**Product:** a battery-driven, radio-controlled machinery skate. It carries one point of a heavy machine while passive skates carry the rest.

**Who needs it and why**
- Utilities and municipal works that move transformers, pumps and switchgear inside stations.
- Crews now pull these loads with winches and forklifts, which need room that the aisles don't have.
- Offers are compared on stated ratings, price and upkeep.

**Performance**
- Carries 10 t on its top and tows 20 t in all on a level floor.
- Turns on the spot under 10 t, while the load keeps its heading.
- At least 8 m/min with the full load.
- Three hours' work on a charge, driving half of that time.
- Holds 20 t on a 4 % slope with the power off.

**Size and mass**
- At most 800 mm long, 720 mm wide and 220 mm high. The crew jacks the load up and lowers it on.
- At most 150 kg, and can be lifted by crane.

**Surroundings**
- Smooth concrete that may rise or fall 5 mm over the skate's length. All driven wheels must keep their grip.
- Dust, oil drips and damp.

**Safety**
- A stop on the handset and a switch on the skate each cut the drive at once.
- Loss of power applies the brakes.
- A stranded skate can be freed by hand.

**Upkeep**
- The owner's workshop renews the wheels' running surfaces without cutting or welding the frame.
- Few different spare parts.

**Volume and cost**
- 300 a year.
- Middle of the market: price counts, but so do wear and repair.
- Processes and suppliers are open.

**Design reasoning**

**What the floor and the load ask**

The disc load is 10 t, or 98 kN. Towing sets the pull: 20 t at a rolling resistance of 3 % needs 196 kN x 0.03 = 5.9 kN. Turning on the spot sets the peak torque, because wide wheels scrub.

Height comes first. Wheels, deck, turning bearing and load pad stack up on one another. With 135 mm wheels the top comes to 198 mm. Wheels of 160 mm would bring it to 223 mm, over the limit.

For steering I could turn a driven bogie with a slewing motor, but that is a third drive under the load. Two separately driven sides steer by their difference in speed, and a free disc on top lets the load keep its heading. I take that.

**Why the inner wheels idle**

One wheel as wide as a whole side, about 180 mm, scrubs with 0.7 x 49 kN x 0.18 m / 4 = 1.54 kN m. At a lever of 128 mm and a radius of 67.5 mm that needs over 800 N m a side. Two wheels keyed to one axle are no better. So each side gets two 90 mm wheels: the outer one is keyed and the inner one runs free on flanged bushes. The driven wheels stand 352 mm apart.

The idle wheels are 134.4 mm across, so they stand 0.3 mm clear when empty and don't lift the driven ones off a slight crown. I estimate 32 kN on a driven wheel and 18 kN on an idle one under 10 t, still to be tested. The scrub is then 0.7 x (32 + 18) kN x 0.09 m / 4 = 0.79 kN m, which takes about 300 N m at the driven wheel. Rolling resistance adds 50 to 80.

**Fitting the drives between the walls**

A 750 W motor gives 2.4 N m at 3,000 rpm. Through a 100:1 gearbox and a 32:24 gear pair at 70 % efficiency that makes 224 N m rated and 448 N m peak. The pull is 2 x 224 / 0.0675 = 6.6 kN and the speed 22.5 rpm, or 9.5 m/min.

Gearbox, motor and brake are 291 mm long, and the brake's release lever adds 20. Two sets end to end, with 61 mm a side for wall, gears and cover, would be about 745 mm wide. So one set lies ahead of the axle line and one behind it. The left drive is the right one turned half round, so both use the same spares.

The motor's axis is 159 mm from the axle. A plain 4:3 pair would need a wheel gear of 182 mm, which would reach below the floor. An idler of 25 teeth bridges the gap, and the wheel gear stays at 102 mm over its tips.

Peak tooth pull is 448 / 0.048 = 9.3 kN. Module 3 teeth, 30 mm wide, see about 310 MPa at the root, so the gears are case-hardened 16MnCr5, hobbed. The idler's bearing takes both pulls, 19 kN against a static rating of 55. The gearbox output sees 9.9 kN against 12.

The outer axle bearing takes 29 kN from the wheels and 11 from the overhung gear, 40 kN against 90. The axle is 42CrMo4. At peak torque its 31 mm neck beside the gear sees about 150 MPa combined, and its 40 mm journal beside the driven wheel about 160.

**A frame that opens for new treads**

At 300 a year, laser-cut S355 plate needs no tooling. Deck, two cross plates, two centre walls, end plates and a centre boss are welded. The boss is bored and the cross plates' ends are milled afterwards, so welding distortion doesn't reach the bearings.

Welded side walls would shut the wheels in. Mine are bolted on, and each carries its whole drive. Two tenons take the load, so the M8 screws needn't: 29 kN / 2 on 9.5 x 11 mm is 139 MPa, and the reaction to peak torque adds about 28. From a tenon to where the turning bearing's ring crosses the cross plate is 183 mm. So the plate bends with 14.5 kN x 0.183 m = 2.65 kN m, about 147 MPa at its cable hole, even without the deck's help. For new treads the cover comes off, the wall's screws and leads are undone, and the wall slides out with wheels and motor. One screw of each wall sits behind the battery, which makes it awkward to reach.

**The disc, and why it doesn't rock**

A needle thrust bearing of 160 x 200 mm is only 7 mm high and rated at 1,000 kN static. A 50 mm pivot in a bronze bush takes the pull, and a felt ring keeps dust out. On top lies oil-proof rubber, at 98,100 N / 21,000 mm2 = 4.7 MPa with full contact.

A rocking pad would suit uneven machine feet. But the skate has one axle line, and in reverse it pulls with 6.6 kN at the floor against a load 198 mm higher. On a rocking pad those 1.3 kN m would push its nose down with about 3.7 kN on the castors, 357 mm ahead on average. The castors can't take that, so the load holds the skate level through a flat pad.

**Keeping the nose on the floor**

The control box hangs ahead of the frame, with the battery across it and four castors below. Rigid castors would take load meant for the axle when the floor rises. Each sits on a leaf of spring steel, 40 x 2 mm and 120 long: 3EI/L3 gives 9.5 N/mm. It carries 55 N at rest and 170 N after 12 mm of lift, at about 765 MPa in hard strip.

**Power, leads and stopping**

The pack is 48 V, 60 Ah. An 80 A fuse and a contactor feed a two-channel driver, bolted to the left side wall as its heat sink. Leads pass through grommets, and those of the left motor run between the centre walls, over the boss and away from the wheels. No lead crosses a moving joint.

The front switch is a latching emergency-stop button with a red 30 mm mushroom head, because a flush button is hard to hit in haste. It and the receiver's stop relay can each open the contactor, take the torque off in the driver and drop both spring-applied brakes. The contactor alone wouldn't do: if it welded shut, the motors' 448 N m could overrun the brakes' 333. So the driver is one with safe torque off. Its two inputs take 0.24 W, which the 12 W converter can give beside 11 W for lamps, receiver and coil, while a second contactor would need 4 W and room in the box. If the contactor's outgoing side stays live, the control board keeps the driver off and the brakes on. After a stop the skate waits for a fresh command. The brakes' hand releases are reached through the rear plate and behind the pack.

**Building and servicing it**

The frame is welded, machined and coated. Each drive is built on its wall at the bench and slid in. Disc, tray, electrics, battery and lid follow. The lid opens to 100 degrees on two friction stays. The open gears want grease monthly, with the side cover off.

**Check against the brief**

- 10 t carried: the bearings hold on the figures above. So do the tenons at 167 MPa and the cross plates at 177, both with the torque's reaction, against 355 for S355. The deck's bending over the wheels and the treads' pressure are still to be worked out before release. The treads, and how the wheels and the thrust bearing's needles share the load, are to be tested.
- 20 t towed: met up to 3.3 % rolling resistance. Slopes of up to about 3.7 % use the short-time peak.
- Turn under 10 t: 350 to 380 N m against 448, met at a friction of 0.7.
- Speed: 9.5 m/min against 8, met.
- Three hours: with 30 W for brakes, lamps and controls, 2,880 Wh / (750 W / 0.8 + 30 W) = 3.0 h. That is a new pack run flat and leaves no margin, so the need isn't shown. The draw at work and the pack's usable charge are to be tested, and a larger pack fitted if they fall short.
- 4 % slope: the brakes hold 2 x 333 / 0.0675 = 9.9 kN against 7.8, met.
- Size: 698 mm long from the released stop button to the rear screw heads, 644 wide with the front castors swung out, 198 high, against 800, 720 and 220. Met.
- Mass: 128 kg estimated, to be weighed. Turned to the front, one of the pad's two M10 threads takes a lifting eye, good for 230 kg to DIN 580, so a crane can lift it.
- Floor: 12 mm of castor lift against 5 mm plus tread flattening is enough for the castors. Grip is open: 5 mm in 698 is 2.5 mm between the driven wheels, while the load holds the skate level. Whether treads and pad facing give that much must be calculated, then tested.
- Dust, oil and damp: felt ring, sealed bearings, lid seal and drains. To be tested.
- Stops, brakes and hand release: the brakes drop without power. Each stop has two ways to cut the drive, but the stops aren't met until they have been tried under load, with a handset that is still to be chosen. The hand release is missed. The front brake's lever is reached only by fingers through the 22 mm behind the pack, which is to be tested, and a machine that overhangs the box even keeps the lid shut. So before release a push-pull cable must bring that lever's movement out to the rear plate; its path and hand force are to be worked out, and the model doesn't have it yet.
- Treads renewed without cutting or welding: met with exchange wheels, since the treads are bonded to their cores. Both axle bearings have to be drawn off first.
- Few spares: both drives share every piece.
- Cost: not costed, so a mid-market price is unproven until there are quotes for 300 a year.

Three weak spots stay open. All four treads must be renewed or turned together, because the 0.6 mm difference in diameter matters. The flat pad needs a flat foot on the load, and the buyer has yet to be asked whether his machines have one. The sides of the thrust bearing lie on deck that nothing props over the wheels, so its needles share unevenly. If its tenfold rating doesn't cover that, the deck must be thicker, for which 22 mm of height is left.

design.py (build123d, millimetres) builds the pieces and their assembly, and ends with product, the parts list, where each made piece names the folder of its shop programs. Its other words: bodies: what moves as one, the first standing still; joins: how the copies of a body hold; joints: a tree, each at 0 in the pose drawn; stops: copies that meet at the end of a range; loops: pins that close a linkage; couples: gears, screws, belts and cables; rolls: how it runs on the floor; cables: drawn only; order: each copy with the way it comes from, and how far; show: about six seconds of the product at work; along: threaded on before the wire is fixed; carries: the load of its use; yearly: how many are made in a year; spec: the ratings, loads, sizes and flows of such a product; aside: pushed off its place meanwhile; drives: what moves each axis; tools: tool points with their payload. Part 1 of 3:

FILE: design.py
"""Battery-driven, radio-controlled machinery skate: carries 10 t on its disc and tows 20 t. Y runs back from the lid's front face."""
import math

from build123d import *


# ---- Sheet and screws
SHEET = 2  # covers, guards, tray wall, console, well, straps and castor springs; also the usual inside bend radius
LEAD = 0.5  # lead-in chamfer
PITCH = {3: 0.5, 4: 0.7, 5: 0.8, 6: 1, 8: 1.25, 10: 1.5}  # ISO 261
PANEL_PITCH = 1  # fine threads of lamps and switch
CORE = {4: 3.3, 5: 4.2, 6: 5, 8: 6.8, 10: 8.5}  # tap drills
CLEAR = {3: 3.4, 4: 4.5, 5: 5.5, 6: 6.6, 8: 9, 10: 11}  # ISO 273 clearance holes
SINK = {6: 13.6, 8: 18, 10: 22.5}  # countersinks for ISO 10642

# ---- Frame; its Y sizes count from the axle line
AXLE_Y = 445  # axle line and disc axis
PLATE = 10  # load-bearing walls
FRAME_LOW, FRAME_TOP = 16, 146  # lower and upper edge of the walls
DECK_W, DECK_L, DECK_T, DECK_R = 316, 446, 12, 10
DECK_TOP = FRAME_TOP + DECK_T
WALL_X, WALL_L = 223, 438  # inner face and length of a side wall, which carries its whole drive and is bolted to the welded frame
WALL_OUT = WALL_X + PLATE
KEEL_LOW, KEEL_L, KEEL_RAMP = 10, 70, 20  # the walls dip under the bearings
CENTRE_X = 22  # inner face of a centre wall; cables run between the two
CROSS_Y, CROSS_T = 72, 12  # inner face and thickness of a cross plate
CROSS_MID = CROSS_Y + CROSS_T / 2
TENON_Z, TENON_W, TENON_L = 132, 11, 9.5  # the load passes from the cross plates' tenons to the floors of two notches in each side wall
TENON_PLAY = (0.2, 1)  # the notch over the idler locates the wall
WALL_SCREW_Z, WALL_THREAD = (26, 121), 18  # M8 into the cross plates' ends
PLATE_SCREW_Z, PLATE_HOLE = (24, 105), 6  # M5 through the end plates into the side walls
TOW_HOLES = [(side * 80, 190) for side in (1, -1)]  # M10 in the deck behind the disc, for eye bolts to tow the empty skate or turn it over
DUCT_Z, DUCT_HOLE, DUCT_BORE = 124, 28, 24  # grommets in the cross plates, wide enough for the motor's plugs
FRONT_T, REAR_T, END_W = 6, 4, 562  # end plates
WINDOW_X, WINDOW_Z, WINDOW_W, WINDOW_H = 118, 98, 175, 60  # lightening windows of the front plate
VENT_W, VENT_H, VENT_PITCH, VENTS = 8, 80, 20, 21  # motor vents in the rear plate
HAND_X, HAND_W = -80, 48  # hand holes at the brakes' release levers, in the rear plate and behind the pack
COVER_X, COVER_L, COVER_R = 284, 448, 4  # outer face, length and inside bend radius of a side cover
COVER_PLAY = 1  # round a side cover, for the scatter of welding and bending
COVER_SCREW_Y = 208
WALL_MID = WALL_X + PLATE / 2
GUARD_SCREW_Y = (130, 185)
GUARD_L, GUARD_VENT_L, GUARD_VENTS = 150, 90, 13
EDGE_THREAD = 11  # M5 in the walls' edges

# ---- Wheels and axles; X sizes count from the middle
WHEEL_D, WHEEL_W, TREAD_T, TREAD_R, TREAD_TAPER = 135, 90, 7.5, 3, 1.5
IDLE_D = 134.4  # the idle wheels stand just clear of the floor until a load flattens the driven treads, so they don't lift those off it
AXLE_Z = WHEEL_D / 2
CORE_D = WHEEL_D - 2 * TREAD_T
DISH_D, DISH_DEEP = 102, 20  # the bearing housing nests in the wheel
HUB_L = WHEEL_W - DISH_DEEP
WEB_HOLE, WEB_PCD, WEB_HOLES = 18, 83, 8
# The outer wheel of each side is keyed and drives; the inner one idles on the same axle, so the two don't scrub against each other in a turn
COLLAR_X, COLLAR_W, COLLAR_D = 127, 4, 62  # the axle's collar, between the two wheels
SEAT_D, JOURNAL_D = 50, 40  # wheel seats and bearing journals
SLIP, FINE, GRIP = 0.03, 0.01, 0.025  # a hub's play on its seat, an h6 shaft's play, and a bearing's m6 or N6 interference
SHORT = 0.5  # each seat is so much shorter than the hubs and rings that its end screw clamps
SLEEVE_D, SLEEVE_L, SLEEVE_FLANGE, SLEEVE_FLANGE_T = 55, 32.5, 65, 2.5  # ISO 3547 flanged bushes of the idle wheel
SLEEVE_PLAY, IDLE_PLAY = 0.05, 0.5  # of the idle wheel, across and along its seat
IDLE_SEAT_X = COLLAR_X - HUB_L - 2 * SLEEVE_FLANGE_T - IDLE_PLAY
IDLE_X = IDLE_SEAT_X + IDLE_PLAY / 2 + SLEEVE_FLANGE_T - DISH_DEEP
DRIVEN_X = COLLAR_X + COLLAR_W
RING_W, RING_NOSE, RING_BORE = 8, 48, 40.1  # thrust ring between bearing and wheel
BEARING_D, BEARING_W, BEARING_LIP = 80, 28, 72  # ISO 15 series 22, sealed
INNER_BEARING_X = IDLE_SEAT_X - RING_W - BEARING_W
OUTER_BEARING_X = DRIVEN_X + HUB_L + RING_W
CLIP_T, CLIP_SLOT, CLIP_GROOVE, CLIP_LAND = 2.5, 2.65, 83.5, 6.5  # DIN 472 80 x 2.5; bore beyond the bearing
FLOAT = 2  # the inner bearing slides so far each way in the welded frame; the outer one locates the axle
BOSS_D, BOSS_PLAY, BOSS_LEAD = 96, 0.4, 1.5  # centre boss and spigot of the bearing housing; play for welding; lead-in of the boss's seats
BOSS_L = 2 * (INNER_BEARING_X + BEARING_W + FLOAT + BOSS_LEAD)
HOUSING_X = OUTER_BEARING_X - CLIP_LAND
FLANGE_T, FLANGE_D, FLANGE_SQUARE, FLANGE_SCREWS = 7, 136, 102, 80
WHEEL_KEY = (14, 9, 63, 5.5, 3.8)  # DIN 6885: width, height, length, depth in shaft and hub
KEYWAY_R = 0.5  # corners of a hub's keyway

# ---- Spur train, 4 : 3; its teeth run in tacky open-gear grease, which is brushed on monthly with the side cover off
MODULE, PRESSURE, BACKLASH, GEAR_W = 3, 20, 0.12, 30  # backlash of each gear
GEAR_TEETH, IDLER_TEETH, PINION_TEETH = 32, 25, 24
TRAIN_RISE = 4.5  # degrees from the axle up to the motor
GEAR_HUB, HUB_R = 5, 1  # the wheel gear's hub clamps the outer bearing
GEAR_X = OUTER_BEARING_X + BEARING_W + GEAR_HUB
SHAFT_END = GEAR_X + GEAR_W - SHORT
AXLE_X = INNER_BEARING_X + SHORT
AXLE_L = SHAFT_END - AXLE_X
SPLINE_D, SPLINE_MODULE, SPLINE_TEETH, SPLINE_SHIFT = 35, 1.25, 26, 0.8  # JIS D 2001, on axle and gearbox; 60 MPa on its flanks at peak torque
SPLINE_PLAY, SPLINE_TIP, SPLINE_BORE = 0.06, SPLINE_D - 0.2 * SPLINE_MODULE, SPLINE_D - 2 * SPLINE_MODULE
SPLINE_ROOT = SPLINE_MODULE * (SPLINE_TEETH + 2 * SPLINE_SHIFT - 2.5)
NECK_D, NECK_L, NECK_R = 31, 13, 2  # run-out of the axle's spline
END_WASHER_D, END_WASHER_T, END_THREAD = 48, 8, 20  # M10
PIN_D, PIN_FLANGE, PIN_FLATS, PIN_ROOT, PIN_SCREWS = 35, 80, 46, 0.8, (24, 55)  # idler pin; its M8 screws stand far apart along the teeth's pull
PIN_SPIGOT_D, PIN_SPIGOT = 30, 9  # pressed into the side wall
SHIM_BORE, SHIM_D, SHIM_T, IDLER_PLAY = 36, 45, 1, 0.3  # DIN 988; its square-edged bore clears the radius at the pin's root
PIN_FLANGE_T = GEAR_X - SHIM_T - WALL_OUT
PIN_CLIP_AT = GEAR_X + GEAR_W + IDLER_PLAY + SHIM_T - WALL_OUT
PIN_CLIP_T, PIN_SLOT, PIN_GROOVE, PIN_L = 1.5, 1.6, 33, 45  # DIN 471 35 x 1.5
NEEDLE_D, NEEDLE_W, NEEDLE_ROLLER, NEEDLES, NEEDLE_RIB = 47, 30, 3, 26, 4  # RNA 6906, with a lip seal in each rib


def on_train(teeth):
    """Y and Z of the gear that lies so many half teeth from the axle."""
    reach, rise = MODULE * teeth / 2, math.radians(TRAIN_RISE)
    return -reach * math.cos(rise), AXLE_Z + reach * math.sin(rise)


AXLE_AT = (0, AXLE_Z)
IDLER_AT = on_train(GEAR_TEETH + IDLER_TEETH)
MOTOR_AT = on_train(GEAR_TEETH + 2 * IDLER_TEETH + PINION_TEETH)

# ---- Gearmotor: 104 frame, 750 W at 3000 rpm, 100 : 1, with brake
REDUCTION = 100
GEARBOX_SQUARE, GEARBOX_PCD, GEARBOX_PILOT, GEARBOX_L, OUTPUT_D = 104, 120, 80, 125, 45
MOTOR_D, MOTOR_L, MOTOR_FLANGE, MOTOR_SHAFT, MOTOR_TAIL = 98, 130, 12, 19, 14
BRAKE_D, BRAKE_L, BRAKE_PCD = 87, 36.3, 72
RELEASE_L, RELEASE_THROW = 51, 30  # the brake's hand release; pushed down to level, its cam holds the brake off
MOTOR_X = WALL_X - GEARBOX_L
BRAKE_X = MOTOR_X - MOTOR_L
PLUG_OFF, PLUG_L, PHASE_DROP, HALL_RISE = 61, 15, 14, 10  # motor plugs, from its axis
BRAKE_PLUG = (-26, 8, 8)  # place on the brake's back, and length
DRIVER_Y, DRIVER_Z, DRIVER_SIZE, DRIVER_SCREWS = 150, 81, (124, 114, 35), (100, 90)

# ---- Load disc
DISC_D, DISC_T, DISC_GAP, DISC_EDGE = 276, 14, 3, 1.5
PAD_D, PAD_T = 212, 19
DISC_Z = DECK_TOP + DISC_GAP
PAD_Z = DISC_Z + DISC_T
GROOVE_DEEP, DISC_GROOVES = 1, (228, 250)  # grip grooves, 90 degree vees
FACING_D, FACING_BORE, FACING_T = 190, 80, 6  # oil-proof rubber of 80 Shore A grips the load and keeps its weight inside the needles' circle; a small foot stands in its hole
FACING_SUNK, FACING_PLAY, FACING_HOLE = 2, 0.5, 20  # its seat in the pad, and its holes over the pad's screws
FACING_Z = PAD_Z + PAD_T - FACING_SUNK
PAD_PCD, POCKET_DEEP = 130, 4
EYE_ROOM = 26  # the facing leaves two M10 in the pad free: they bolt a load down, or take a lifting eye with a 15 shank, from which the skate hangs level
THRUST_BORE, THRUST_D, THRUST_WASHER, THRUST_NEEDLE = 160, 200, 1, 5  # AXK 160200 between AS washers
THRUST_H = THRUST_NEEDLE + 2 * THRUST_WASHER
THRUST_SEAT = 200.5  # the disc centres the upper washer by its rim
DUST_D, DUST_T, SPOT_DEEP = 216, 6, 1  # felt ring at its free thickness, which the disc squeezes to 5, and its seats in deck and disc
THRUST_Z = DECK_TOP - SPOT_DEEP
RECESS_DEEP = THRUST_Z + THRUST_H - DISC_Z
PIVOT_D, PIVOT_PLAY, PIVOT_SPIGOT, PIVOT_SPIGOT_L = 50, 0.18, 40, 9  # half of the play closes when the bush is pressed in
PIVOT_FLANGE, PIVOT_FLANGE_T, PIVOT_PCD = 159.8, 6.5, 90  # the flange guides the thrust bearing's cage and lower washer
BUSH_D, BUSH_PRESS, BUSH_FLANGE, BUSH_FLANGE_T = 65, 0.095, 70, 3
BUSH_MOUTH, BUSH_STEP = 60, 3  # the retainer lies down in the bush, so the pad stays thick over it
DISC_PLAY = 0.5  # lift of the disc under the retainer
PIVOT_H = PAD_Z - BUSH_STEP + DISC_PLAY - THRUST_Z
RETAINER_D, RETAINER_T, RETAINER_SCREWS = 58, 5, 26

# ---- Control box
LID_W, LID_T, LID_LOW, LID_KNEE, LID_TOP, LID_INSET = 620, 1.5, 87, 107, 152, 10
LID_LEAN = math.degrees(math.atan(LID_INSET / (LID_TOP - LID_KNEE)))
NOTCH_W, NOTCH_KNEE, NOTCH_GAP = 225, 108, 1  # the lid's notch round the console; the gap lets the latches pull over centre
KNUCKLE_D, KNUCKLE_L, KNUCKLE_EDGE, HINGE_X, HINGE_GAP = 8, 15, 0.3, 270, 1
HINGE_PIN, HINGE_BORE = 4, 4.7  # the spring pin's free end stands open to 4.4 to 4.6
HINGE_Y, HINGE_Z = 212, LID_TOP - LID_T - KNUCKLE_D / 2
LID_OPEN = 100  # degrees, past centre, where both stays are fully out
TRAY_W, TRAY_Y, TRAY_LOW = 615, 2.5, 53
TRAY_TOP = 104
FLOOR_LOW, FLOOR_T = 60, 4  # the floor lies up behind the front wall, which leaves the castors their travel
FLOOR_Z = FLOOR_LOW + FLOOR_T
BACK_T, BACK_TOP, LUG_TOP = 4, 144, 149
BRACKET_T = 3  # apron, fenders and the stays' lugs
BACK_Y = AXLE_Y - WALL_L / 2 - FRONT_T - BACK_T
BOX_SCREWS = [(x, z) for x in (-270, 0, 270) for z in (72, 128)]
SEAL_D, SEAL_WALL, SEAL_AT, SEAL_LOW = 10, 2, (211, 147), 135  # sponge seal under the lid's rear edge, as it is when free
SEAL_L = 2 * (HINGE_X - KNUCKLE_L - 2)
BOX_DRAIN, WELL_DRAINS, FLOOR_DRAINS = 8, [(0, 26), (0, 195)], [(278, 207), (-278, 207)]  # at the lowest places, and under the hinges
GROMMET_X, GROMMET_Z, GROMMET_HOLE, GROMMET_BORE, GROMMET_LIP = 45, 41, 20, 17, 2
TIE_Y, TIE_BUNDLE, TIE_W, TIE_T, TIE_HEAD, TIE_HOLE, TIE_EYE_T = 204, 14.4, 3.6, 1.2, (6.4, 8.8, 4.6), 4.4, 1.8  # ties hold the leads before each grommet
TIE_EYE = TIE_BUNDLE / 2 + TIE_HEAD[2] + TIE_HOLE
TIE_HOLES, TIE_POST_D = [(side * (GROMMET_X + TIE_EYE), TIE_Y) for side in (1, -1)], 7.1  # M4 standoffs
STAY_L, STAY_SLEEVE_L, STAY_BAR_L, STAY_W, STAY_T = 200, 114, 107, 14, 2.5  # friction stay, drawn right out
STAY_BUSH, STAY_COLLAR, STAY_PLAY = 8, 4, 0.1  # the tapped bush that is riveted in each of its eyes
STAY_HEAD, STAY_FOOT_Z, STAY_LUG_W = (160, 123), 74, 56  # its eyes on the lid and on the tray
STAY_RISE = STAY_COLLAR + STAY_PLAY + STAY_T / 2
STAY_X = TRAY_W / 2 - SHEET - STAY_RISE
STAY_OPEN = Vector(HINGE_Y, HINGE_Z) + (Vector(STAY_HEAD) - Vector(HINGE_Y, HINGE_Z)).rotate(Axis.Z, -LID_OPEN)
STAY_FOOT = (STAY_OPEN.X - math.sqrt(STAY_L ** 2 - (STAY_OPEN.Y - STAY_FOOT_Z) ** 2), STAY_FOOT_Z)
STAY_SHUT = math.dist(STAY_HEAD, STAY_FOOT)
CONSOLE_W, CONSOLE_LOW, CONSOLE_TOP, CONSOLE_Y, CONSOLE_WING = 196, 47, 120.5, -10, 40
CONSOLE_ROOF, CONSOLE_CHIN, CONSOLE_EAR = 19, 14, 18  # its flanges
DRAIN_AT, DRAIN_D = (-5, 56), 3
DISPLAY_AT, DISPLAY_SIZE, DISPLAY_HOLE = (-28.5, 84), (61, 33), (58, 30)
GLASS_AT, GLASS_SIZE = (2, -1), (41, 9)
SWITCH_AT, SWITCH_HOLE = (50, 84), 16.2
SWITCH_COLLAR, SWITCH_HEAD, SWITCH_TRAVEL = 40, 30, 4  # emergency stop, drawn pressed, as on a parked skate
DISPLAY_WINDOW, SWITCH_WINDOW = (36, 18), 28  # in the tray wall behind the console, for a plug and a socket spanner
LAMP_X, LAMP_Z, LAMP_D, LAMP_L, LAMP_NOTCH = 146, 81, 20, 14, 19
LAMP_STEM, LAMP_HOLE = 20, 10.2  # M10 x 1
LATCH_X, LATCH_Z = 198, 73  # the lever's pivot
LATCH_PIVOT, CLAW_PIVOT, CLAW_HOOK = (0, 10), (-10, 8.5), 20  # up from the pivot and out from the wall
LEVER_W, LEVER_TAIL, LEVER_WINDOW, CLAW_W, CLAW_BRIDGE = 24, -37, -17, 20.6, (-5, 9)
KEEPER_HOOK, CLAW_GIVE = 2, 2.5  # the keeper's lip stands so far into the claw; the claw's spring gives so much more
LATCH_OPEN = 100  # degrees of lever and of claw; the lever draws the lid down by 6
LATCH_T, LATCH_SCREWS = 1.2, (-4, 6)
WELL_Y, WELL_LOW, WELL_FLAT, WELL_W, WELL_SLOPE = 17, 22, 138, 200, 30
WELL_KNEE = WELL_LOW + (WELL_W - WELL_FLAT) / 2 * math.tan(math.radians(WELL_SLOPE))
APRON_W, APRON_STEP, APRON_TIP = 246, (79, 27.5), 31.5  # front plate of the well
SKID_X, SKID_W, SKID_L = 33, 26, 190
AERIAL_X, MOUTH_Z, MOUTH_SIZE, MOUTH_HOLE = (10, -17), 41, (20, 12), (18, 10)
SOCKET_AT = (170, 75.5)  # the charge socket, in the tray's left flank
CASTOR_D, CASTOR_W, CASTOR_TRAIL, CASTOR_H = 36, 18, 14, 44
CASTOR_STEM, CASTOR_WINDOW = 10, 18  # M6 stem, and the hole in the floor that its nut rises into
CASTORS = [(side * x, y, side * way) for x, y, way in ((290, 41, -1), (144, 135, 1)) for side in (1, -1)]  # swivel axis, and the way along X that its spring runs
# Each castor rides on a leaf of hard spring strip, 9.5 N/mm, that carries 55 N and lifts 12 mm, so the load stays on the axle when the treads flatten or the floor rises
LEAF_W, LEAF_TIP, LEAF_REACH, LEAF_FOOT, LEAF_SCREW, LEAF_SCREWS = 40, 10, 120, 40, 143, (18, 26)
LEAF_CRANK, LEAF_SET, LEAF_SWING, LEAF_R = 8, 3, 8.8, 8  # degrees as fitted, further when free, and up to the tray; bend radius
FENDER_Y, EAR_W = 6.5, 4  # the fenders keep knocks off the front castors' springs, and stand out at the tray's corners
FENDER_STEPS = [(241, 52), (243.5, 46.5), (250, 45), (252, 43.5), (257, 43), (258.5, 41), (267, 41)]
BATTERY_SIZE, BATTERY_Y = (570, 140, 80), 124
FOAM_X, FOAM_SIZE, FOAM_T, FOAM_FITTED = 215, (80, 130), 5, 3.5  # under the pack, squeezed by its straps
BATTERY_Z = FLOOR_Z + FOAM_FITTED
LID_PAD_Y, LID_PAD_SIZE, LID_PAD_T = 80, (30, 40), 4  # between lid and pack, squeezed to 3 by the latches
TERMINAL_X, TERMINAL_Z, TERMINAL_SIZE = -80, 122, (40, 20, 32)  # the pack's plug block
STRAP_X, STRAP_W, STRAP_FOOT, STRAP_SCREW = 245, 25, 17, 81
FUSE_AT, CONTACTOR_AT, RECEIVER_AT = (-196, 23), (196, 31), (126, 35)
FUSE_SCREWS, CONTACTOR_SCREWS, RECEIVER_SCREWS, UNIT_FOOT = 58, 57, 45, 4.5  # their screws end short of the springs under the floor
BOARD_SIZE, BOARD_CORNER, BOARD_Y, BOARD_T, STANDOFF_D, STANDOFF_H = (116, 90), 3, 75, 1.6, 4.2, 8
BOARD_HOLES = [(x, y) for x in (-53, 53) for y in (-40, 40)] + [(0, -26), (0, 30)]
BOARD_Z = WELL_LOW + STANDOFF_H
BOARD_PLUGS = {"supply": (-42, -38), "left lamp": (-31, -38), "display": (-20, -38), "switch": (-9, -38), "right lamp": (3, -38), "contactor": (14, -38),
               "receiver": (33, -38), "right brake": (-41, 38), "left brake": (-30, 38), "driver": (-15, 38)}

BASE = (Align.CENTER, Align.CENTER, Align.MIN)
HANG = (Align.CENTER, Align.CENTER, Align.MAX)


# ---- Sketch and feature helpers
def outline(corners, plane=Plane.XY):
    """A face through corners (x, y); a third number rounds that corner."""
    turning = sum(a[0] * b[1] - b[0] * a[1] for a, b in zip(corners, [*corners[1:], corners[0]]))
    with BuildSketch(plane) as face:
        Polygon(*[c[:2] for c in (corners if turning > 0 else corners[::-1])], align=None)
        for corner in corners:
            if len(corner) == 3:
                fillet(face.vertices().sort_by_distance((*corner[:2], 0))[0], corner[2])
    return face.sketch


def symmetric(half):
    """The corners of a right half, and their mirror images."""
    return [*half, *[(-c[0], *c[1:]) for c in half[::-1]]]


def half_section(corners):
    """The (radius, z) section of a round piece."""
    return outline(corners, Plane.XZ)


def sleeve(bore, outer, low, high, lead=LEAD):
    """The section of a ring with all four edges chamfered."""
    a, b = bore / 2, outer / 2
    return [(a, low + lead), (a + lead, low), (b - lead, low), (b, low + lead), (b, high - lead), (b - lead, high), (a + lead, high), (a, high - lead)]


def strip(corners, plane, radius=SHEET):
    """The section of bent sheet, through the corners of its middle line."""
    with BuildSketch(plane) as section:
        with BuildLine():
            FilletPolyline(*corners, radius=radius + SHEET / 2)
        trace(line_width=SHEET)
    return section.sketch


def setback(angle, t):
    return 2 * t * math.tan(math.radians(angle / 2))


def beyond(face, at, angle):
    """The outer face of the flange that is bent down from face along y = at."""
    return face * Pos(0, at, 0) * Rot(-angle, 0, 0)


def bend(face, at, angle, t, start, end):
    """The bent metal between face and that flange, from x = start to end."""
    section = Face(Wire.make_polygon([(start, 0, t), (end, 0, t), (end, 0, 2 * t), (start, 0, 2 * t)]))
    return Solid.revolve(section, angle, Axis((0, 0, 0), (-1, 0, 0))).moved(face * Pos(0, at - setback(angle, t), -2 * t))


def drill_depth(d, depth):
    return depth + 3 * PITCH[d]


def blind_thread(d, depth):
    """A tapped hole down from z = 0, with its tap drill and the drill's point."""
    r, end = CORE[d] / 2, drill_depth(d, depth)
    corners = [(0, 0), (d / 2, 0), (d / 2, -depth), (r, -depth), (r, -end), (0, -end - r * math.tan(math.radians(20)))]
    return Solid.revolve(Face(Wire.make_polygon([(x, 0, z) for x, z in corners])), 360, Axis.Z)


def vee_groove(d, top):
    corners = [(d / 2 - GROOVE_DEEP, 0, top), (d / 2, 0, top - GROOVE_DEEP), (d / 2 + GROOVE_DEEP, 0, top)]
    return Solid.revolve(Face(Wire.make_polygon(corners)), 360, Axis.Z)


def circle_of(pcd, count, first=0, about=(0, 0)):
    turns = [math.radians(first + 360 * k / count) for k in range(count)]
    return [(about[0] + pcd / 2 * math.cos(t), about[1] + pcd / 2 * math.sin(t)) for t in turns]


def grid_of(w, h, about=(0, 0)):
    return [(about[0] + a * w / 2, about[1] + b * h / 2) for a, b in ((1, 1), (-1, 1), (-1, -1), (1, -1))]


def pair_of(apart, about=(0, 0)):
    return [(about[0] + side * apart / 2, about[1]) for side in (1, -1)]


def lead_in(part, d):
    """Chamfers both mouths of the bore of that diameter."""
    chamfer(part.edges().filter_by(GeomType.CIRCLE).filter_by(lambda e: abs(2 * e.radius - d) < 0.001), LEAD)


def hub_keyway(bore, key, length):
    with BuildSketch() as slot:
        RectangleRounded(bore / 2 + key[4], key[0], KEYWAY_R, align=(Align.MIN, Align.CENTER))
    extrude(slot.sketch, amount=length, mode=Mode.SUBTRACT)


def shaft_keyway(d, key, middle, length):
    with BuildSketch(Plane((d / 2 - key[3], 0, middle), x_dir=(0, 0, 1), z_dir=(1, 0, 0))) as slot:
        SlotOverall(length, key[0])
    extrude(slot.sketch, amount=key[1], mode=Mode.SUBTRACT)


def gear_outline(teeth):
    """Involute teeth with rounded roots; one tooth points along X."""
    pitch, alpha = MODULE * teeth / 2, math.radians(PRESSURE)
    base, root, tip = pitch * math.cos(alpha), pitch - 1.25 * MODULE, pitch + MODULE
    foot = max(base, root + 0.48 * MODULE)
    involute = lambda a: math.tan(a) - a
    half = lambda r: (math.pi * MODULE / 2 - BACKLASH) / (2 * pitch) + involute(alpha) - involute(math.acos(min(base / r, 1)))
    at = lambda r, a: Vector(r * math.cos(a), r * math.sin(a))
    radii = [foot + (tip - foot) * k / 5 for k in range(6)]
    heel, toe, step = half(foot) + 0.11 * MODULE / root, half(foot) + 0.37 * MODULE / root, 2 * math.pi / teeth
    edges = []
    for turn in (k * step for k in range(teeth)):
        for side in (-1, 1):
            edges.append(Edge.make_spline([at(r, turn + side * half(r)) for r in radii]))
            edges.append(Edge.make_three_point_arc(at(root, turn + side * toe), at(root + 0.16 * MODULE, turn + side * heel), at(foot, turn + side * half(foot))))
        edges.append(Edge.make_three_point_arc(at(tip, turn - half(tip)), at(tip, turn), at(tip, turn + half(tip))))
        edges.append(Edge.make_three_point_arc(at(root, turn + toe), at(root, turn + step / 2), at(root, turn + step - toe)))
    return Face(Wire(edges))


def spline_outline(tip_d, play=0):
    """The section of a splined shaft; one tooth points along X."""
    pitch, alpha = SPLINE_MODULE * SPLINE_TEETH / 2, math.radians(PRESSURE)
    thick, step = SPLINE_MODULE * (math.pi / 2 + 2 * SPLINE_SHIFT * math.tan(alpha)) - play, 2 * math.pi / SPLINE_TEETH
    involute = lambda a: math.tan(a) - a
    half = lambda r: thick / (2 * pitch) + involute(alpha) - involute(math.acos(pitch * math.cos(alpha) / r))
    at = lambda r, a: Vector(r * math.cos(a), r * math.sin(a))
    root, tip, edges = SPLINE_ROOT / 2, tip_d / 2, []
    for turn in (k * step for k in range(SPLINE_TEETH)):
        for side in (-1, 1):
            edges.append(Edge.make_three_point_arc(*[at(r, turn + side * half(r)) for r in (root, (root + tip) / 2, tip)]))
        edges.append(Edge.make_three_point_arc(at(tip, turn - half(tip)), at(tip, turn), at(tip, turn + half(tip))))
        edges.append(Edge.make_three_point_arc(at(root, turn + half(root)), at(root, turn + step / 2), at(root, turn + step - half(root))))
    return Face(Wire(edges))


def shaft_spline(start, end):
    """Cuts the teeth into a shaft that is turned to their tips."""
    with BuildSketch(Plane.XY.offset(start)) as gaps:
        Circle(SPLINE_D / 2 + 1)
        add(spline_outline(SPLINE_D, SPLINE_PLAY), mode=Mode.SUBTRACT)
    extrude(gaps.sketch, amount=end - start, mode=Mode.SUBTRACT)


# ---- Frame
WALL_HOLES = {"housing": grid_of(FLANGE_SCREWS, FLANGE_SCREWS, AXLE_AT), "pin": grid_of(*PIN_SCREWS, IDLER_AT),
              "gearbox": circle_of(GEARBOX_PCD, 4, 45, MOTOR_AT), "driver": grid_of(*DRIVER_SCREWS, (DRIVER_Y, DRIVER_Z)),
              "frame": [(side * CROSS_MID, z) for side in (1, -1) for z in WALL_SCREW_Z]}
PLATE_SCREWS = [(side * WALL_MID, z) for side in (1, -1) for z in PLATE_SCREW_Z]
GUARD_SCREWS = [side * y for side in (1, -1) for y in GUARD_SCREW_Y]
TOOLING_HOLES = grid_of(230, 80)  # hold the deck in the welding jig and on the mill, under the disc
KEEL = [(KEEL_L / 2, KEEL_LOW, 10), (KEEL_L / 2 + KEEL_RAMP, FRAME_LOW, 10)]


def make_deck():
    with BuildPart() as deck:
        with BuildSketch():
            RectangleRounded(DECK_W, DECK_L, DECK_R)
        extrude(amount=DECK_T)
        with Locations((0, 0, DECK_T)):
            CounterBoreHole(PIVOT_SPIGOT / 2, DUST_D / 2, SPOT_DEEP)  # seat of the thrust bearing
        chamfer(deck.edges().filter_by(GeomType.CIRCLE).group_by(Axis.Z)[-2].sort_by(SortBy.RADIUS)[0], LEAD)
        with Locations(*circle_of(PIVOT_PCD, 4)):
            Hole(6 / 2)
        with Locations(*TOOLING_HOLES):
            Hole(CLEAR[6] / 2)
        with Locations(*TOW_HOLES):
            Hole(10 / 2)
    return deck.part


def make_side_wall():
    with BuildPart() as wall:
        extrude(outline(symmetric([*KEEL, (WALL_L / 2, FRAME_LOW), (WALL_L / 2, FRAME_TOP)])), amount=PLATE)
        for side, play in zip((-1, 1), TENON_PLAY):
            with Locations((side * CROSS_MID, TENON_Z)):
                Box(TENON_W + play, FRAME_TOP - TENON_Z, PLATE, align=(Align.CENTER, Align.MIN, Align.MIN), mode=Mode.SUBTRACT)
        for d, places in ((BOSS_D, [AXLE_AT]), (PIN_SPIGOT_D, [IDLER_AT]), (GEARBOX_PILOT, [MOTOR_AT]), (8, WALL_HOLES["housing"] + WALL_HOLES["pin"]),
                          (CLEAR[8], WALL_HOLES["gearbox"] + WALL_HOLES["frame"]), (CLEAR[5], WALL_HOLES["driver"])):
            with Locations(*places):
                Hole(d / 2)
        for d in (BOSS_D, PIN_SPIGOT_D, GEARBOX_PILOT):
            lead_in(wall, d)
        with Locations(*[Location((side * COVER_SCREW_Y, FRAME_TOP, PLATE / 2), (-90, 0, 0)) for side in (1, -1)],
                       *[Location((y, FRAME_LOW, PLATE / 2), (90, 0, 0)) for y in GUARD_SCREWS],
                       *[Location((side * WALL_L / 2, z, PLATE / 2), (0, 90 * side, 0)) for side in (1, -1) for z in PLATE_SCREW_Z]):
            add(blind_thread(5, EDGE_THREAD), mode=Mode.SUBTRACT)
    return wall.part


def make_centre_wall():
    with BuildPart() as wall:
        extrude(outline(symmetric([*KEEL, (CROSS_Y, FRAME_LOW), (CROSS_Y, FRAME_TOP)])), amount=PLATE)
        with Locations(AXLE_AT):
            Hole((BOSS_D + BOSS_PLAY) / 2)
    return wall.part


def make_cross_plate():
    with BuildPart() as plate:
        extrude(outline(symmetric([(WALL_X, FRAME_LOW), (WALL_X, FRAME_TOP)])), amount=CROSS_T)
        with Locations((0, TENON_Z, CROSS_T / 2)):
            Box(2 * (WALL_X + TENON_L), FRAME_TOP - TENON_Z, TENON_W, align=(Align.CENTER, Align.MIN, Align.CENTER))
        with Locations((0, DUCT_Z)):
            Hole(DUCT_HOLE / 2)
        with Locations(*[Location((side * WALL_X, z, CROSS_T / 2), (0, 90 * side, 0)) for side in (1, -1) for z in WALL_SCREW_Z]):
            add(blind_thread(8, WALL_THREAD), mode=Mode.SUBTRACT)
    return plate.part


END_PLATE = symmetric([(END_W / 2, FRAME_LOW, COVER_R + 1), (END_W / 2, FRAME_TOP, COVER_R + 1)])


def make_front_plate():
    with BuildPart() as plate:
        extrude(outline(END_PLATE), amount=FRONT_T)
        with BuildSketch():
            with Locations(*pair_of(2 * WINDOW_X, (0, WINDOW_Z))):
                RectangleRounded(WINDOW_W, WINDOW_H, 10)
            with Locations(*pair_of(2 * GROMMET_X, (0, GROMMET_Z))):
                Circle(GROMMET_HOLE / 2 + 4)
            with Locations(*BOX_SCREWS):
                Circle(6 / 2)
            with Locations(*PLATE_SCREWS):
                Circle(PLATE_HOLE / 2)
        extrude(amount=FRONT_T, mode=Mode.SUBTRACT)
    return plate.part


def make_rear_plate():
    with BuildPart() as plate:
        extrude(outline(END_PLATE), amount=REAR_T)
        with BuildSketch():
            with Locations((0, (FRAME_LOW + FRAME_TOP) / 2)):
                with GridLocations(VENT_PITCH, 0, VENTS, 1):
                    SlotOverall(VENT_H, VENT_W, rotation=90)
                with Locations((HAND_X, 0)):
                    RectangleRounded(HAND_W, VENT_H, VENT_W / 2)
            with Locations(*PLATE_SCREWS):
                Circle(PLATE_HOLE / 2)
        extrude(amount=REAR_T, mode=Mode.SUBTRACT)
    return plate.part


BOSS_SEAT = BOSS_LEAD + BEARING_W + 2 * FLOAT


def make_centre_boss():
    r, seat = BOSS_D / 2, BEARING_D / 2
    end = [(BEARING_LIP / 2, BOSS_SEAT), (seat, BOSS_SEAT), (seat, BOSS_LEAD), (seat + BOSS_LEAD, 0), (r - LEAD, 0), (r, LEAD)]
    with BuildPart() as boss:
        revolve(half_section([*end, *[(x, BOSS_L - z) for x, z in end[::-1]]]), Axis.Z)
    return boss.part


def make_side_cover():
    top, low, side = FRAME_TOP + SHEET / 2, FRAME_LOW - COVER_PLAY - SHEET / 2, COVER_X - SHEET / 2
    with BuildPart() as cover:
        extrude(strip([(DECK_W / 2 + COVER_PLAY, top), (side, top), (side, low), (WALL_OUT + COVER_PLAY, low)], Plane.XZ, COVER_R), amount=COVER_L / 2, both=True)
        with Locations(*[(WALL_MID, side * COVER_SCREW_Y, top) for side in (1, -1)]):
            Cylinder(CLEAR[5] / 2, SHEET, mode=Mode.SUBTRACT)
    return cover.part


def make_belly_guard():
    with BuildPart() as guard:
        with BuildSketch():
            with Locations((0, -CROSS_Y - GUARD_L / 2)):
                RectangleRounded(2 * WALL_OUT, GUARD_L, 4)
                with GridLocations(VENT_PITCH, 0, GUARD_VENTS, 1):
                    SlotOverall(GUARD_VENT_L, VENT_W, rotation=90, mode=Mode.SUBTRACT)
            with Locations(*[(side * WALL_MID, -y) for side in (1, -1) for y in GUARD_SCREW_Y]):
                Circle(CLEAR[5] / 2, mode=Mode.SUBTRACT)
        extrude(amount=SHEET)
    return guard.part


# ---- Wheels, axles and gears
def plain_core(bore_d):
    """Its rim is knurled, blasted and primed for the tread."""
    r, bore, dish = CORE_D / 2, bore_d / 2, DISH_D / 2
    with BuildPart() as core:
        revolve(half_section([(dish + LEAD, 0), (r, 0), (r, WHEEL_W), (bore + 1, WHEEL_W), (bore, WHEEL_W - 1),
                              (bore, DISH_DEEP + 1), (bore + 1, DISH_DEEP), (dish, DISH_DEEP, 0.8), (dish, LEAD)]), Axis.Z)
        with Locations(*circle_of(WEB_PCD, WEB_HOLES, 180 / WEB_HOLES)):
            Hole(WEB_HOLE / 2)
    return core.part


def make_wheel_core():
    plain = plain_core(SEAT_D)
    with BuildPart() as core:
        add(plain)
        hub_keyway(SEAT_D, WHEEL_KEY, WHEEL_W)
    return core.part


def make_idle_core():
    return plain_core(SLEEVE_D)


def plain_tread(d):
    with BuildPart() as tread:
        revolve(half_section([(CORE_D / 2, 0), (d / 2, TREAD_TAPER, TREAD_R), (d / 2, WHEEL_W - TREAD_TAPER, TREAD_R), (CORE_D / 2, WHEEL_W)]), Axis.Z)
    return tread.part


def make_tread():
    return plain_tread(WHEEL_D)


def make_idle_tread():
    return plain_tread(IDLE_D)


WHEEL_KEY_X = DRIVEN_X + HUB_L / 2
NECK_AT = OUTER_BEARING_X + BEARING_W - SHORT - AXLE_X
NECK_FLANK = NECK_AT + NECK_L


def axle_section(tip_d=SPLINE_TIP):
    journal, idle, seat, collar, neck, tip = (d / 2 for d in (JOURNAL_D + GRIP, SEAT_D - SLEEVE_PLAY, SEAT_D - SLIP, COLLAR_D, NECK_D, tip_d))
    a, b, c, d = (x - AXLE_X for x in (IDLE_SEAT_X, COLLAR_X, DRIVEN_X, DRIVEN_X + HUB_L - SHORT))
    return half_section([(0, 0), (journal - 1, 0), (journal, 1), (journal, a, 1), (idle - 1, a), (idle, a + 1), (idle, b, 0.8), (collar - LEAD, b), (collar, b + LEAD),
                         (collar, c - LEAD), (collar - LEAD, c), (seat, c, 0.8), (seat, d - 1), (seat - 1, d), (journal, d, 1), (journal, NECK_AT - 1), (journal - 1, NECK_AT),
                         (neck, NECK_AT, NECK_R), (neck, NECK_FLANK, NECK_R), (tip, NECK_FLANK + tip - neck), (tip, AXLE_L - 1), (tip - 1, AXLE_L), (0, AXLE_L)])


def make_axle():
    with BuildPart() as axle:
        revolve(axle_section(), Axis.Z)
        shaft_keyway(SEAT_D, WHEEL_KEY, WHEEL_KEY_X - AXLE_X, WHEEL_KEY[2])
        shaft_spline(NECK_AT + NECK_L / 2, AXLE_L)
        with Locations(Pos(0, 0, AXLE_L), Rot(180, 0, 0)):
            add(blind_thread(10, END_THREAD), mode=Mode.SUBTRACT)
    return axle.part


def make_thrust_ring():
    bore, r = RING_BORE / 2, COLLAR_D / 2
    with BuildPart() as ring:
        revolve(half_section([(bore, LEAD), (bore + LEAD, 0), (RING_NOSE / 2, 0), (r, RING_W / 2), (r, RING_W - LEAD), (r - LEAD, RING_W), (bore + 1, RING_W), (bore, RING_W - 1)]), Axis.Z)
    return ring.part


HOUSING_L = WALL_OUT + FLANGE_T - HOUSING_X


def housing_section():
    r, rim, neck = (BOSS_D - SLIP) / 2, FLANGE_D / 2, HOUSING_L - FLANGE_T
    seat, groove, lip, clip, shoulder = BEARING_D / 2, CLIP_GROOVE / 2, BEARING_LIP / 2, CLIP_LAND - CLIP_SLOT, CLIP_LAND + BEARING_W
    return half_section([(seat + LEAD, 0), (seat, LEAD), (seat, clip), (groove, clip), (groove, CLIP_LAND), (seat, CLIP_LAND), (seat, shoulder), (lip, shoulder),
                         (lip, HOUSING_L), (rim, HOUSING_L), (rim, neck), (r, neck, 0.4), (r, 1), (r - 1, 0)])


def make_bearing_housing():
    with BuildPart() as housing:
        revolve(housing_section(), Axis.Z)
        Box(FLANGE_SQUARE, FLANGE_SQUARE, HOUSING_L, align=BASE, mode=Mode.INTERSECT)
        with Locations(*[(x, y, HOUSING_L) for x, y in grid_of(FLANGE_SCREWS, FLANGE_SCREWS)]):
            CounterSinkHole(CLEAR[8] / 2, SINK[8] / 2, counter_sink_angle=90)
    return housing.part


def spur_gear(teeth, bore, hub=0, splined=False):
    with BuildPart() as gear:
        extrude(gear_outline(teeth), amount=GEAR_W, dir=(0, 0, 1))
        if hub:
            Cylinder(RING_NOSE / 2, hub, align=HANG)
            fillet(gear.edges().filter_by(GeomType.CIRCLE).filter_by(lambda e: abs(2 * e.radius - RING_NOSE) < 0.001).sort_by(Axis.Z)[-1], HUB_R)
        Hole(bore / 2)
        lead_in(gear, bore)
        if splined:
            extrude(spline_outline(SPLINE_D), amount=GEAR_W, both=True, mode=Mode.SUBTRACT)
    return gear.part


def make_wheel_gear():
    return spur_gear(GEAR_TEETH, SPLINE_BORE, GEAR_HUB, splined=True)


def make_idler():
    return spur_gear(IDLER_TEETH, NEEDLE_D - GRIP)


def make_pinion():
    return spur_gear(PINION_TEETH, SPLINE_BORE, splined=True)


def pin_section():
    r, rim, groove, spigot = (PIN_D - FINE) / 2, PIN_FLANGE / 2, PIN_GROOVE / 2, (PIN_SPIGOT_D + GRIP) / 2
    return half_section([(0, -PIN_SPIGOT), (spigot - LEAD, -PIN_SPIGOT), (spigot, LEAD - PIN_SPIGOT), (spigot, 0, 0.4), (rim, 0), (rim, PIN_FLANGE_T), (r, PIN_FLANGE_T, PIN_ROOT),
                         (r, PIN_CLIP_AT), (groove, PIN_CLIP_AT), (groove, PIN_CLIP_AT + PIN_SLOT), (r, PIN_CLIP_AT + PIN_SLOT), (r, PIN_L - LEAD), (r - LEAD, PIN_L), (0, PIN_L)])


def make_idler_pin():
    with BuildPart() as pin:
        revolve(pin_section(), Axis.Z)
        Box(PIN_FLANGE, PIN_FLATS, 2 * PIN_L, mode=Mode.INTERSECT)
        with Locations(*[(x, y, PIN_FLANGE_T) for x, y in grid_of(*PIN_SCREWS[::-1])]):
            CounterSinkHole(CLEAR[8] / 2, SINK[8] / 2, counter_sink_angle=90)
    return pin.part


def clamp_disc(d, t, screw, places):
    with BuildPart() as disc:
        Cylinder(d / 2, t, align=BASE)
        chamfer(disc.edges().group_by(Axis.Z)[-1], LEAD)
        with Locations(*[(x, y, t) for x, y in places]):
            CounterSinkHole(CLEAR[screw] / 2, SINK[screw] / 2, counter_sink_angle=90)
    return disc.part


def make_end_washer():
    return clamp_disc(END_WASHER_D, END_WASHER_T, 10, [(0, 0)])


# ---- Load disc
RETAINER_THREAD = 14
EYE_HOLES = circle_of(PAD_PCD, 2, 90)


def make_pivot():
    r, spigot, rim = (PIVOT_D - PIVOT_PLAY) / 2, (PIVOT_SPIGOT - SLIP) / 2, PIVOT_FLANGE / 2
    with BuildPart() as pivot:
        revolve(half_section([(0, -PIVOT_SPIGOT_L), (spigot - 1, -PIVOT_SPIGOT_L), (spigot, 1 - PIVOT_SPIGOT_L), (spigot, 0), (rim, 0), (rim, PIVOT_FLANGE_T - LEAD),
                              (rim - LEAD, PIVOT_FLANGE_T), (r, PIVOT_FLANGE_T, 0.8), (r, PIVOT_H - 1), (r - 1, PIVOT_H), (0, PIVOT_H)]), Axis.Z)
        with Locations(*[(x, y, PIVOT_FLANGE_T) for x, y in circle_of(PIVOT_PCD, 4)]):
            CounterSinkHole(CLEAR[6] / 2, SINK[6] / 2, counter_sink_angle=90)
        with Locations(*[(x, y, PIVOT_H) for x, y in pair_of(RETAINER_SCREWS)]):
            add(blind_thread(8, RETAINER_THREAD), mode=Mode.SUBTRACT)
    return pivot.part


def make_disc():
    r, bore, seat = DISC_D / 2, BUSH_D / 2, THRUST_SEAT / 2
    with BuildPart() as disc:
        revolve(half_section([(bore, RECESS_DEEP), (seat, RECESS_DEEP), (seat, SPOT_DEEP + LEAD), (seat + LEAD, SPOT_DEEP), (DUST_D / 2, SPOT_DEEP), (DUST_D / 2, 0),
                              (r - LEAD, 0), (r, LEAD), (r, DISC_T - DISC_EDGE), (r - DISC_EDGE, DISC_T), (bore + LEAD, DISC_T), (bore, DISC_T - LEAD)]), Axis.Z)
        add([vee_groove(d, DISC_T) for d in DISC_GROOVES], mode=Mode.SUBTRACT)
        with Locations(*circle_of(PAD_PCD, 4, 45)):
            Hole(8 / 2)
    return disc.part


def make_load_pad():
    r, pocket, seat, floor = PAD_D / 2, BUSH_FLANGE / 2, (FACING_D + FACING_PLAY) / 2, PAD_T - FACING_SUNK
    with BuildPart() as pad:
        revolve(half_section([(0, POCKET_DEEP), (pocket, POCKET_DEEP), (pocket, LEAD), (pocket + LEAD, 0), (r - LEAD, 0), (r, LEAD), (r, PAD_T - 1), (r - 1, PAD_T),
                              (seat + LEAD, PAD_T), (seat, PAD_T - LEAD), (seat, floor), (0, floor)]), Axis.Z)
        with Locations(*[(x, y, floor) for x, y in circle_of(PAD_PCD, 4, 45)]):
            CounterSinkHole(CLEAR[8] / 2, SINK[8] / 2, counter_sink_angle=90)
        with Locations(*EYE_HOLES):
            Hole(10 / 2)
    return pad.part


def make_pad_facing():
    with BuildPart() as ring:
        Cylinder(FACING_D / 2, FACING_T, align=BASE)
        Hole(FACING_BORE / 2)
        with Locations(*circle_of(PAD_PCD, 4, 45)):
            Hole(FACING_HOLE / 2)
        with Locations(*EYE_HOLES):
            Hole(EYE_ROOM / 2)
    return ring.part


BUSH_L = DISC_T - RECESS_DEEP
PILOT_PLAY = 0.1  # the bush's flange centres the load pad

def make_bush():
    bore, r, rim = PIVOT_D / 2, (BUSH_D + BUSH_PRESS) / 2, (BUSH_FLANGE - PILOT_PLAY) / 2
    with BuildPart() as bush:
        revolve(half_section([(bore, 1 - BUSH_L), (bore + 1, -BUSH_L), (r - LEAD, -BUSH_L), (r, 1 - BUSH_L), (r, 0, 0.4), (rim, 0), (rim, BUSH_FLANGE_T - LEAD),
                              (rim - LEAD, BUSH_FLANGE_T), (BUSH_MOUTH / 2, BUSH_FLANGE_T), (BUSH_MOUTH / 2, -BUSH_STEP, 0.8), (bore + LEAD, -BUSH_STEP), (bore, -BUSH_STEP - LEAD)]), Axis.Z)
    return bush.part


def make_retainer():
    return clamp_disc(RETAINER_D, RETAINER_T, 8, pair_of(RETAINER_SCREWS))


def make_dust_ring():
    with BuildPart() as ring:
        Cylinder(DUST_D / 2 - 0.25, DUST_T, align=BASE)
        Hole(THRUST_D / 2 + 0.5)
    return ring.part


# ---- Control box
def make_lid():
    t, steep, slope = LID_T, 90 - LID_LEAN, math.hypot(LID_INSET, LID_TOP - LID_KNEE)
    big, small, band = setback(steep, t), setback(LID_LEAN, t), LID_KNEE - LID_LOW
    edge, half, notch = LID_W / 2 - LID_INSET, LID_W / 2, NOTCH_W / 2
    down = lambda z: (LID_TOP - z) * slope / (LID_TOP - LID_KNEE)
    spread = LID_INSET * big / slope
    roof = CONSOLE_TOP + NOTCH_GAP + t * math.sin(math.radians(LID_LEAN))
    seam, tail = t + 0.2, HINGE_Y - 3
    top = Pos(0, 0, LID_TOP)
    front = top * Rot(0, 0, 180)
    front_slope = beyond(front, -LID_INSET, steep)
    front_band = beyond(front_slope, slope, LID_LEAN)
    with BuildPart() as lid:
        lug = [(HINGE_X + KNUCKLE_L + 2, HINGE_Y), (HINGE_X + KNUCKLE_L + 2, HINGE_Y - 7, 1), (HINGE_X, HINGE_Y - 7, 1), (HINGE_X, HINGE_Y)]  # room for the tray's knuckles
        extrude(outline(symmetric([(edge - big, LID_INSET + big), (edge - big, HINGE_Y), *lug]), Plane(top)), amount=-t)
        add(bend(front, -LID_INSET, steep, t, big + 0.5 - edge, edge - big - 0.5))
        extrude(outline(symmetric([(edge + spread, big), (half, slope - small), (notch, slope - small), (notch, down(NOTCH_KNEE)), (notch - (roof - NOTCH_KNEE), down(roof))]), Plane(front_slope)), amount=-t)
        for side in (1, -1):
            add(bend(front_slope, slope, LID_LEAN, t, side * notch, side * half))
            extrude(outline([(side * notch, small), (side * half, small), (side * half, band), (side * notch, band)], Plane(front_band)), amount=-t)
            flank = top * Rot(0, 0, -90 * side)
            flank_slope = beyond(flank, edge, steep)
            along = lambda corners: [(-side * y, s) for y, s in corners]
            add(bend(flank, edge, steep, t, -side * (LID_INSET + big + 0.5), -side * tail))
            extrude(outline(along([(LID_INSET - spread + seam, big), (tail, big), (tail, slope - small), (seam + 0.1, slope - small)]), Plane(flank_slope)), amount=-t)
            add(bend(flank_slope, slope, LID_LEAN, t, -side * (seam + 0.1), -side * tail))
            extrude(outline(along([(seam + 0.1, small), (tail, small), (tail, band), (seam + 0.1, band)]), Plane(beyond(flank_slope, slope, LID_LEAN))), amount=-t)
        with BuildSketch(Plane.XZ):
            with Locations(*pair_of(2 * LAMP_X, (0, LID_LOW))):
                Circle(LAMP_NOTCH / 2)
        extrude(amount=-t, mode=Mode.SUBTRACT)
    return lid.part


def knuckle(bore):
    with BuildPart() as eye:
        revolve(half_section(sleeve(bore, KNUCKLE_D, 0, KNUCKLE_L, KNUCKLE_EDGE)), Axis.Z)
    return eye.part


def make_lid_knuckle():
    return knuckle(HINGE_BORE)


def make_tray_knuckle():
    return knuckle(HINGE_PIN)


def make_stay_lug():
    high, eye = LID_TOP - LID_T - STAY_HEAD[1], 9
    with BuildPart() as lug:
        extrude(outline(symmetric([(eye - 2, -eye, 6), (STAY_LUG_W / 2, high - 4, 3), (STAY_LUG_W / 2, high)])), amount=BRACKET_T)
        Hole(CLEAR[5] / 2)
    return lug.part


LEAF_HOLES = [hole for x, y, way in CASTORS for hole in grid_of(*LEAF_SCREWS, (x + way * LEAF_SCREW, y))]
UNIT_HOLES = [*pair_of(FUSE_SCREWS, FUSE_AT), *pair_of(CONTACTOR_SCREWS, CONTACTOR_AT), *pair_of(RECEIVER_SCREWS, RECEIVER_AT)]
STRAP_HOLES = grid_of(2 * STRAP_X, 2 * STRAP_SCREW, (0, BATTERY_Y))


def make_tray_floor():
    half, opening = TRAY_W / 2 - SHEET, WELL_W / 2 - SHEET
    with BuildPart() as floor:
        extrude(outline(symmetric([(half, TRAY_Y + SHEET, 3), (half, BACK_Y), (opening, BACK_Y), (opening, WELL_Y, 4)])), amount=FLOOR_T)
        for d, places in ((5, LEAF_HOLES), (4, UNIT_HOLES + STRAP_HOLES), (CASTOR_WINDOW, [castor[:2] for castor in CASTORS]), (BOX_DRAIN, FLOOR_DRAINS)):
            with Locations(*places):
                Hole(d / 2)
    return floor.part


def make_tray_wall():
    x, y, height = (TRAY_W - SHEET) / 2, TRAY_Y + SHEET / 2, TRAY_TOP - TRAY_LOW
    with BuildPart() as wall:
        extrude(strip([(-x, BACK_Y), (-x, y), (x, y), (x, BACK_Y)], Plane.XY.offset(TRAY_LOW)), amount=height, dir=(0, 0, 1))
        with Locations((0, FENDER_Y, FLOOR_LOW)):  # the flanks end at the floor, clear of the rising castors
            Box(TRAY_W, BACK_Y, height, align=(Align.CENTER, Align.MIN, Align.MAX), mode=Mode.SUBTRACT)
        with BuildSketch(Plane.YZ.offset(-TRAY_W / 2)):
            with Locations(SOCKET_AT):
                RectangleRounded(*MOUTH_HOLE, 1)
        extrude(amount=SHEET, mode=Mode.SUBTRACT)
        with BuildSketch(Plane.XZ.offset(-TRAY_Y)):
            with Locations(DISPLAY_AT):
                RectangleRounded(*DISPLAY_WINDOW, 5)
            with Locations(SWITCH_AT):
                Circle(SWITCH_WINDOW / 2)
            with Locations(*pair_of(2 * LAMP_X, (0, LAMP_Z))):
                Circle(LAMP_HOLE / 2)
            with Locations(*[(side * LATCH_X, LATCH_Z + up) for side in (1, -1) for up in LATCH_SCREWS]):
                Circle(CLEAR[3] / 2)
        extrude(amount=-SHEET, mode=Mode.SUBTRACT)
        with Locations(Location((0, *STAY_FOOT), (0, 90, 0))):
            Cylinder(CLEAR[5] / 2, TRAY_W, mode=Mode.SUBTRACT)
    return wall.part


def make_tray_back():
    half, lug = TRAY_W / 2, HINGE_X + HINGE_GAP
    with BuildPart() as back:
        extrude(outline(symmetric([(WELL_FLAT / 2, WELL_LOW), (WELL_W / 2, WELL_KNEE), (WELL_W / 2, FLOOR_LOW), (half, FLOOR_LOW), (half, LID_KNEE), (half - 8, BACK_TOP, 3),
                                   (lug + KNUCKLE_L, BACK_TOP), (lug + KNUCKLE_L, LUG_TOP, 1), (lug, LUG_TOP, 1), (lug, BACK_TOP)])), amount=BACK_T)
        with Locations(*BOX_SCREWS):
            Hole(CLEAR[6] / 2)
        with Locations(*pair_of(2 * GROMMET_X, (0, GROMMET_Z))):
            Hole(GROMMET_HOLE / 2)
        with BuildSketch():
            with Locations(*pair_of(2 * WALL_MID, (0, PLATE_SCREW_Z[1]))):
                Circle(6)  # room for the heads of the front plate's screws
            with Locations((HAND_X, WINDOW_Z)):
                RectangleRounded(HAND_W, WINDOW_H - 10, 10)
        extrude(amount=BACK_T, mode=Mode.SUBTRACT)
    return back.part


def make_console():
    t, half, deep, gap = SHEET, CONSOLE_W / 2, TRAY_Y - CONSOLE_Y, 0.7  # the corners keep a bend relief
    wing, rise = math.radians(CONSOLE_WING), TRAY_LOW - CONSOLE_LOW
    wing_l = (deep - t * math.cos(wing)) / math.sin(wing)
    s_top, s_wing, s_ear = (setback(a, t) for a in (90, CONSOLE_WING, 45))
    face = Plane.XZ.location
    roof, under = beyond(face, CONSOLE_TOP, 90), face * Rot(0, 0, 180)
    with BuildPart() as console:
        extrude(outline(symmetric([(half - s_wing, CONSOLE_LOW + s_top), (half - s_wing, CONSOLE_TOP - s_top)]), Plane(face)), amount=-t)
        width = half - s_wing - gap
        add(bend(face, CONSOLE_TOP, 90, t, -width, width))
        extrude(outline(symmetric([(half - s_ear, s_top), (half - s_ear, CONSOLE_ROOF)]), Plane(roof)), amount=-t)
        add(bend(under, -CONSOLE_LOW, 90, t, -width, width))
        extrude(outline(symmetric([(width, s_top), (width, CONSOLE_CHIN)]), Plane(beyond(under, -CONSOLE_LOW, 90))), amount=-t)
        for side in (1, -1):
            along = lambda corners: [(-side * a, s) for a, s in corners]
            turn = Rot(0, 0, -90 * side)
            low, high = (lambda s: CONSOLE_LOW + s * math.sin(wing) * rise / deep), (lambda s: CONSOLE_TOP - s * math.cos(wing))
            add(bend(face * turn, half, CONSOLE_WING, t, -side * (CONSOLE_LOW + s_top + gap), -side * (CONSOLE_TOP - s_top - gap)))
            extrude(outline(along([(low(s_wing), s_wing), (high(s_wing), s_wing), (high(wing_l), wing_l), (low(wing_l), wing_l)]), Plane(beyond(face * turn, half, CONSOLE_WING))), amount=-t)
            add(bend(roof * turn, half, 45, t, -side * (s_top + gap), -side * CONSOLE_ROOF))
            extrude(outline(along([(s_top + gap, s_ear), (CONSOLE_ROOF, s_ear), (CONSOLE_ROOF, CONSOLE_EAR), (deep + t, CONSOLE_EAR)]), Plane(beyond(roof * turn, half, 45))), amount=-t)
        with BuildSketch(Plane.XZ):
            with Locations(DISPLAY_AT):
                RectangleRounded(*DISPLAY_HOLE, 1)
            with Locations(SWITCH_AT):
                Circle(SWITCH_HOLE / 2)
            with Locations(DRAIN_AT):
                Circle(DRAIN_D / 2)
        extrude(amount=-t, mode=Mode.SUBTRACT)
    return console.part


BOARD_POSTS = [(x, BOARD_Y + y) for x, y in BOARD_HOLES]
WELL_HOLES = {STANDOFF_D: BOARD_POSTS, TIE_POST_D: TIE_HOLES}


def make_well():
    inset = lambda angle: SHEET / 2 * math.tan(math.radians(angle / 2))
    half = [(WELL_FLAT / 2 - inset(WELL_SLOPE), WELL_LOW + SHEET / 2), ((WELL_W - SHEET) / 2, WELL_KNEE + inset(90 - WELL_SLOPE)), ((WELL_W - SHEET) / 2, FLOOR_LOW)]
    with BuildPart() as well:
        extrude(strip(symmetric(half[::-1]), Plane.XZ.offset(-WELL_Y)), amount=BACK_Y - WELL_Y, dir=(0, 1, 0))
        for d, places in (*WELL_HOLES.items(), (BOX_DRAIN, WELL_DRAINS)):
            with Locations(*[(x, y, WELL_LOW) for x, y in places]):
                Cylinder(d / 2, SHEET, align=BASE, mode=Mode.SUBTRACT)
    return well.part


def make_apron():
    with BuildPart() as apron:
        extrude(outline(symmetric([(WELL_FLAT / 2, WELL_LOW, 4), (*APRON_STEP, 8), (APRON_W / 2, APRON_TIP, 4), (APRON_W / 2, FLOOR_LOW)])), amount=BRACKET_T)
        with BuildSketch():
            with Locations(*[(x, MOUTH_Z) for x in AERIAL_X]):
                RectangleRounded(*MOUTH_HOLE, 1)
        extrude(amount=BRACKET_T, mode=Mode.SUBTRACT)
    return apron.part


def make_skid():
    with BuildPart() as skid:
        with BuildSketch():
            RectangleRounded(SKID_W, SKID_L, 3)
        extrude(amount=SHEET)
    return skid.part


def make_fender():
    start, end, corner = FENDER_STEPS[0][0], FENDER_STEPS[-1][0], TRAY_W / 2
    with BuildPart() as fender:
        extrude(outline([(start, FLOOR_LOW), *[(*step, 2) for step in FENDER_STEPS], (end, TRAY_LOW, 2), (corner + EAR_W, TRAY_LOW, 2.5), (corner + EAR_W, FLOOR_LOW - 3, 2.5),
                         (corner, FLOOR_LOW)]), amount=BRACKET_T)
    return fender.part


def make_castor_spring():
    drop, end = FLOOR_LOW - SHEET - CASTOR_H, LEAF_REACH + LEAF_FOOT
    knee = LEAF_REACH - drop / math.tan(math.radians(LEAF_CRANK))
    with BuildPart() as leaf:  # as it sits under the empty skate
        extrude(strip([(x, z + SHEET / 2) for x, z in ((-LEAF_TIP, 0), (knee, 0), (LEAF_REACH, drop), (end, drop))], Plane.XZ, LEAF_R), amount=LEAF_W / 2, both=True)
        fillet([edge for ends in (0, -1) for edge in leaf.edges().filter_by(Axis.Z).group_by(Axis.X)[ends]], 5)
        Hole(CLEAR[6] / 2)
        with Locations(*[(x, y, drop) for x, y in grid_of(*LEAF_SCREWS, (LEAF_SCREW, 0))]):
            Hole(CLEAR[5] / 2)
    return leaf.part


def make_battery_strap():
    leg, top = (BATTERY_SIZE[1] + SHEET) / 2 + 0.5, FOAM_FITTED + BATTERY_SIZE[2] - SHEET / 2
    with BuildPart() as strap:
        extrude(strip(symmetric([(leg + STRAP_FOOT, SHEET / 2), (leg, SHEET / 2), (leg, top)]), Plane.YZ), amount=STRAP_W / 2, both=True)
        with Locations((0, STRAP_SCREW, 0), (0, -STRAP_SCREW, 0)):
            Cylinder(CLEAR[4] / 2, SHEET, align=BASE, mode=Mode.SUBTRACT)
    return strap.part
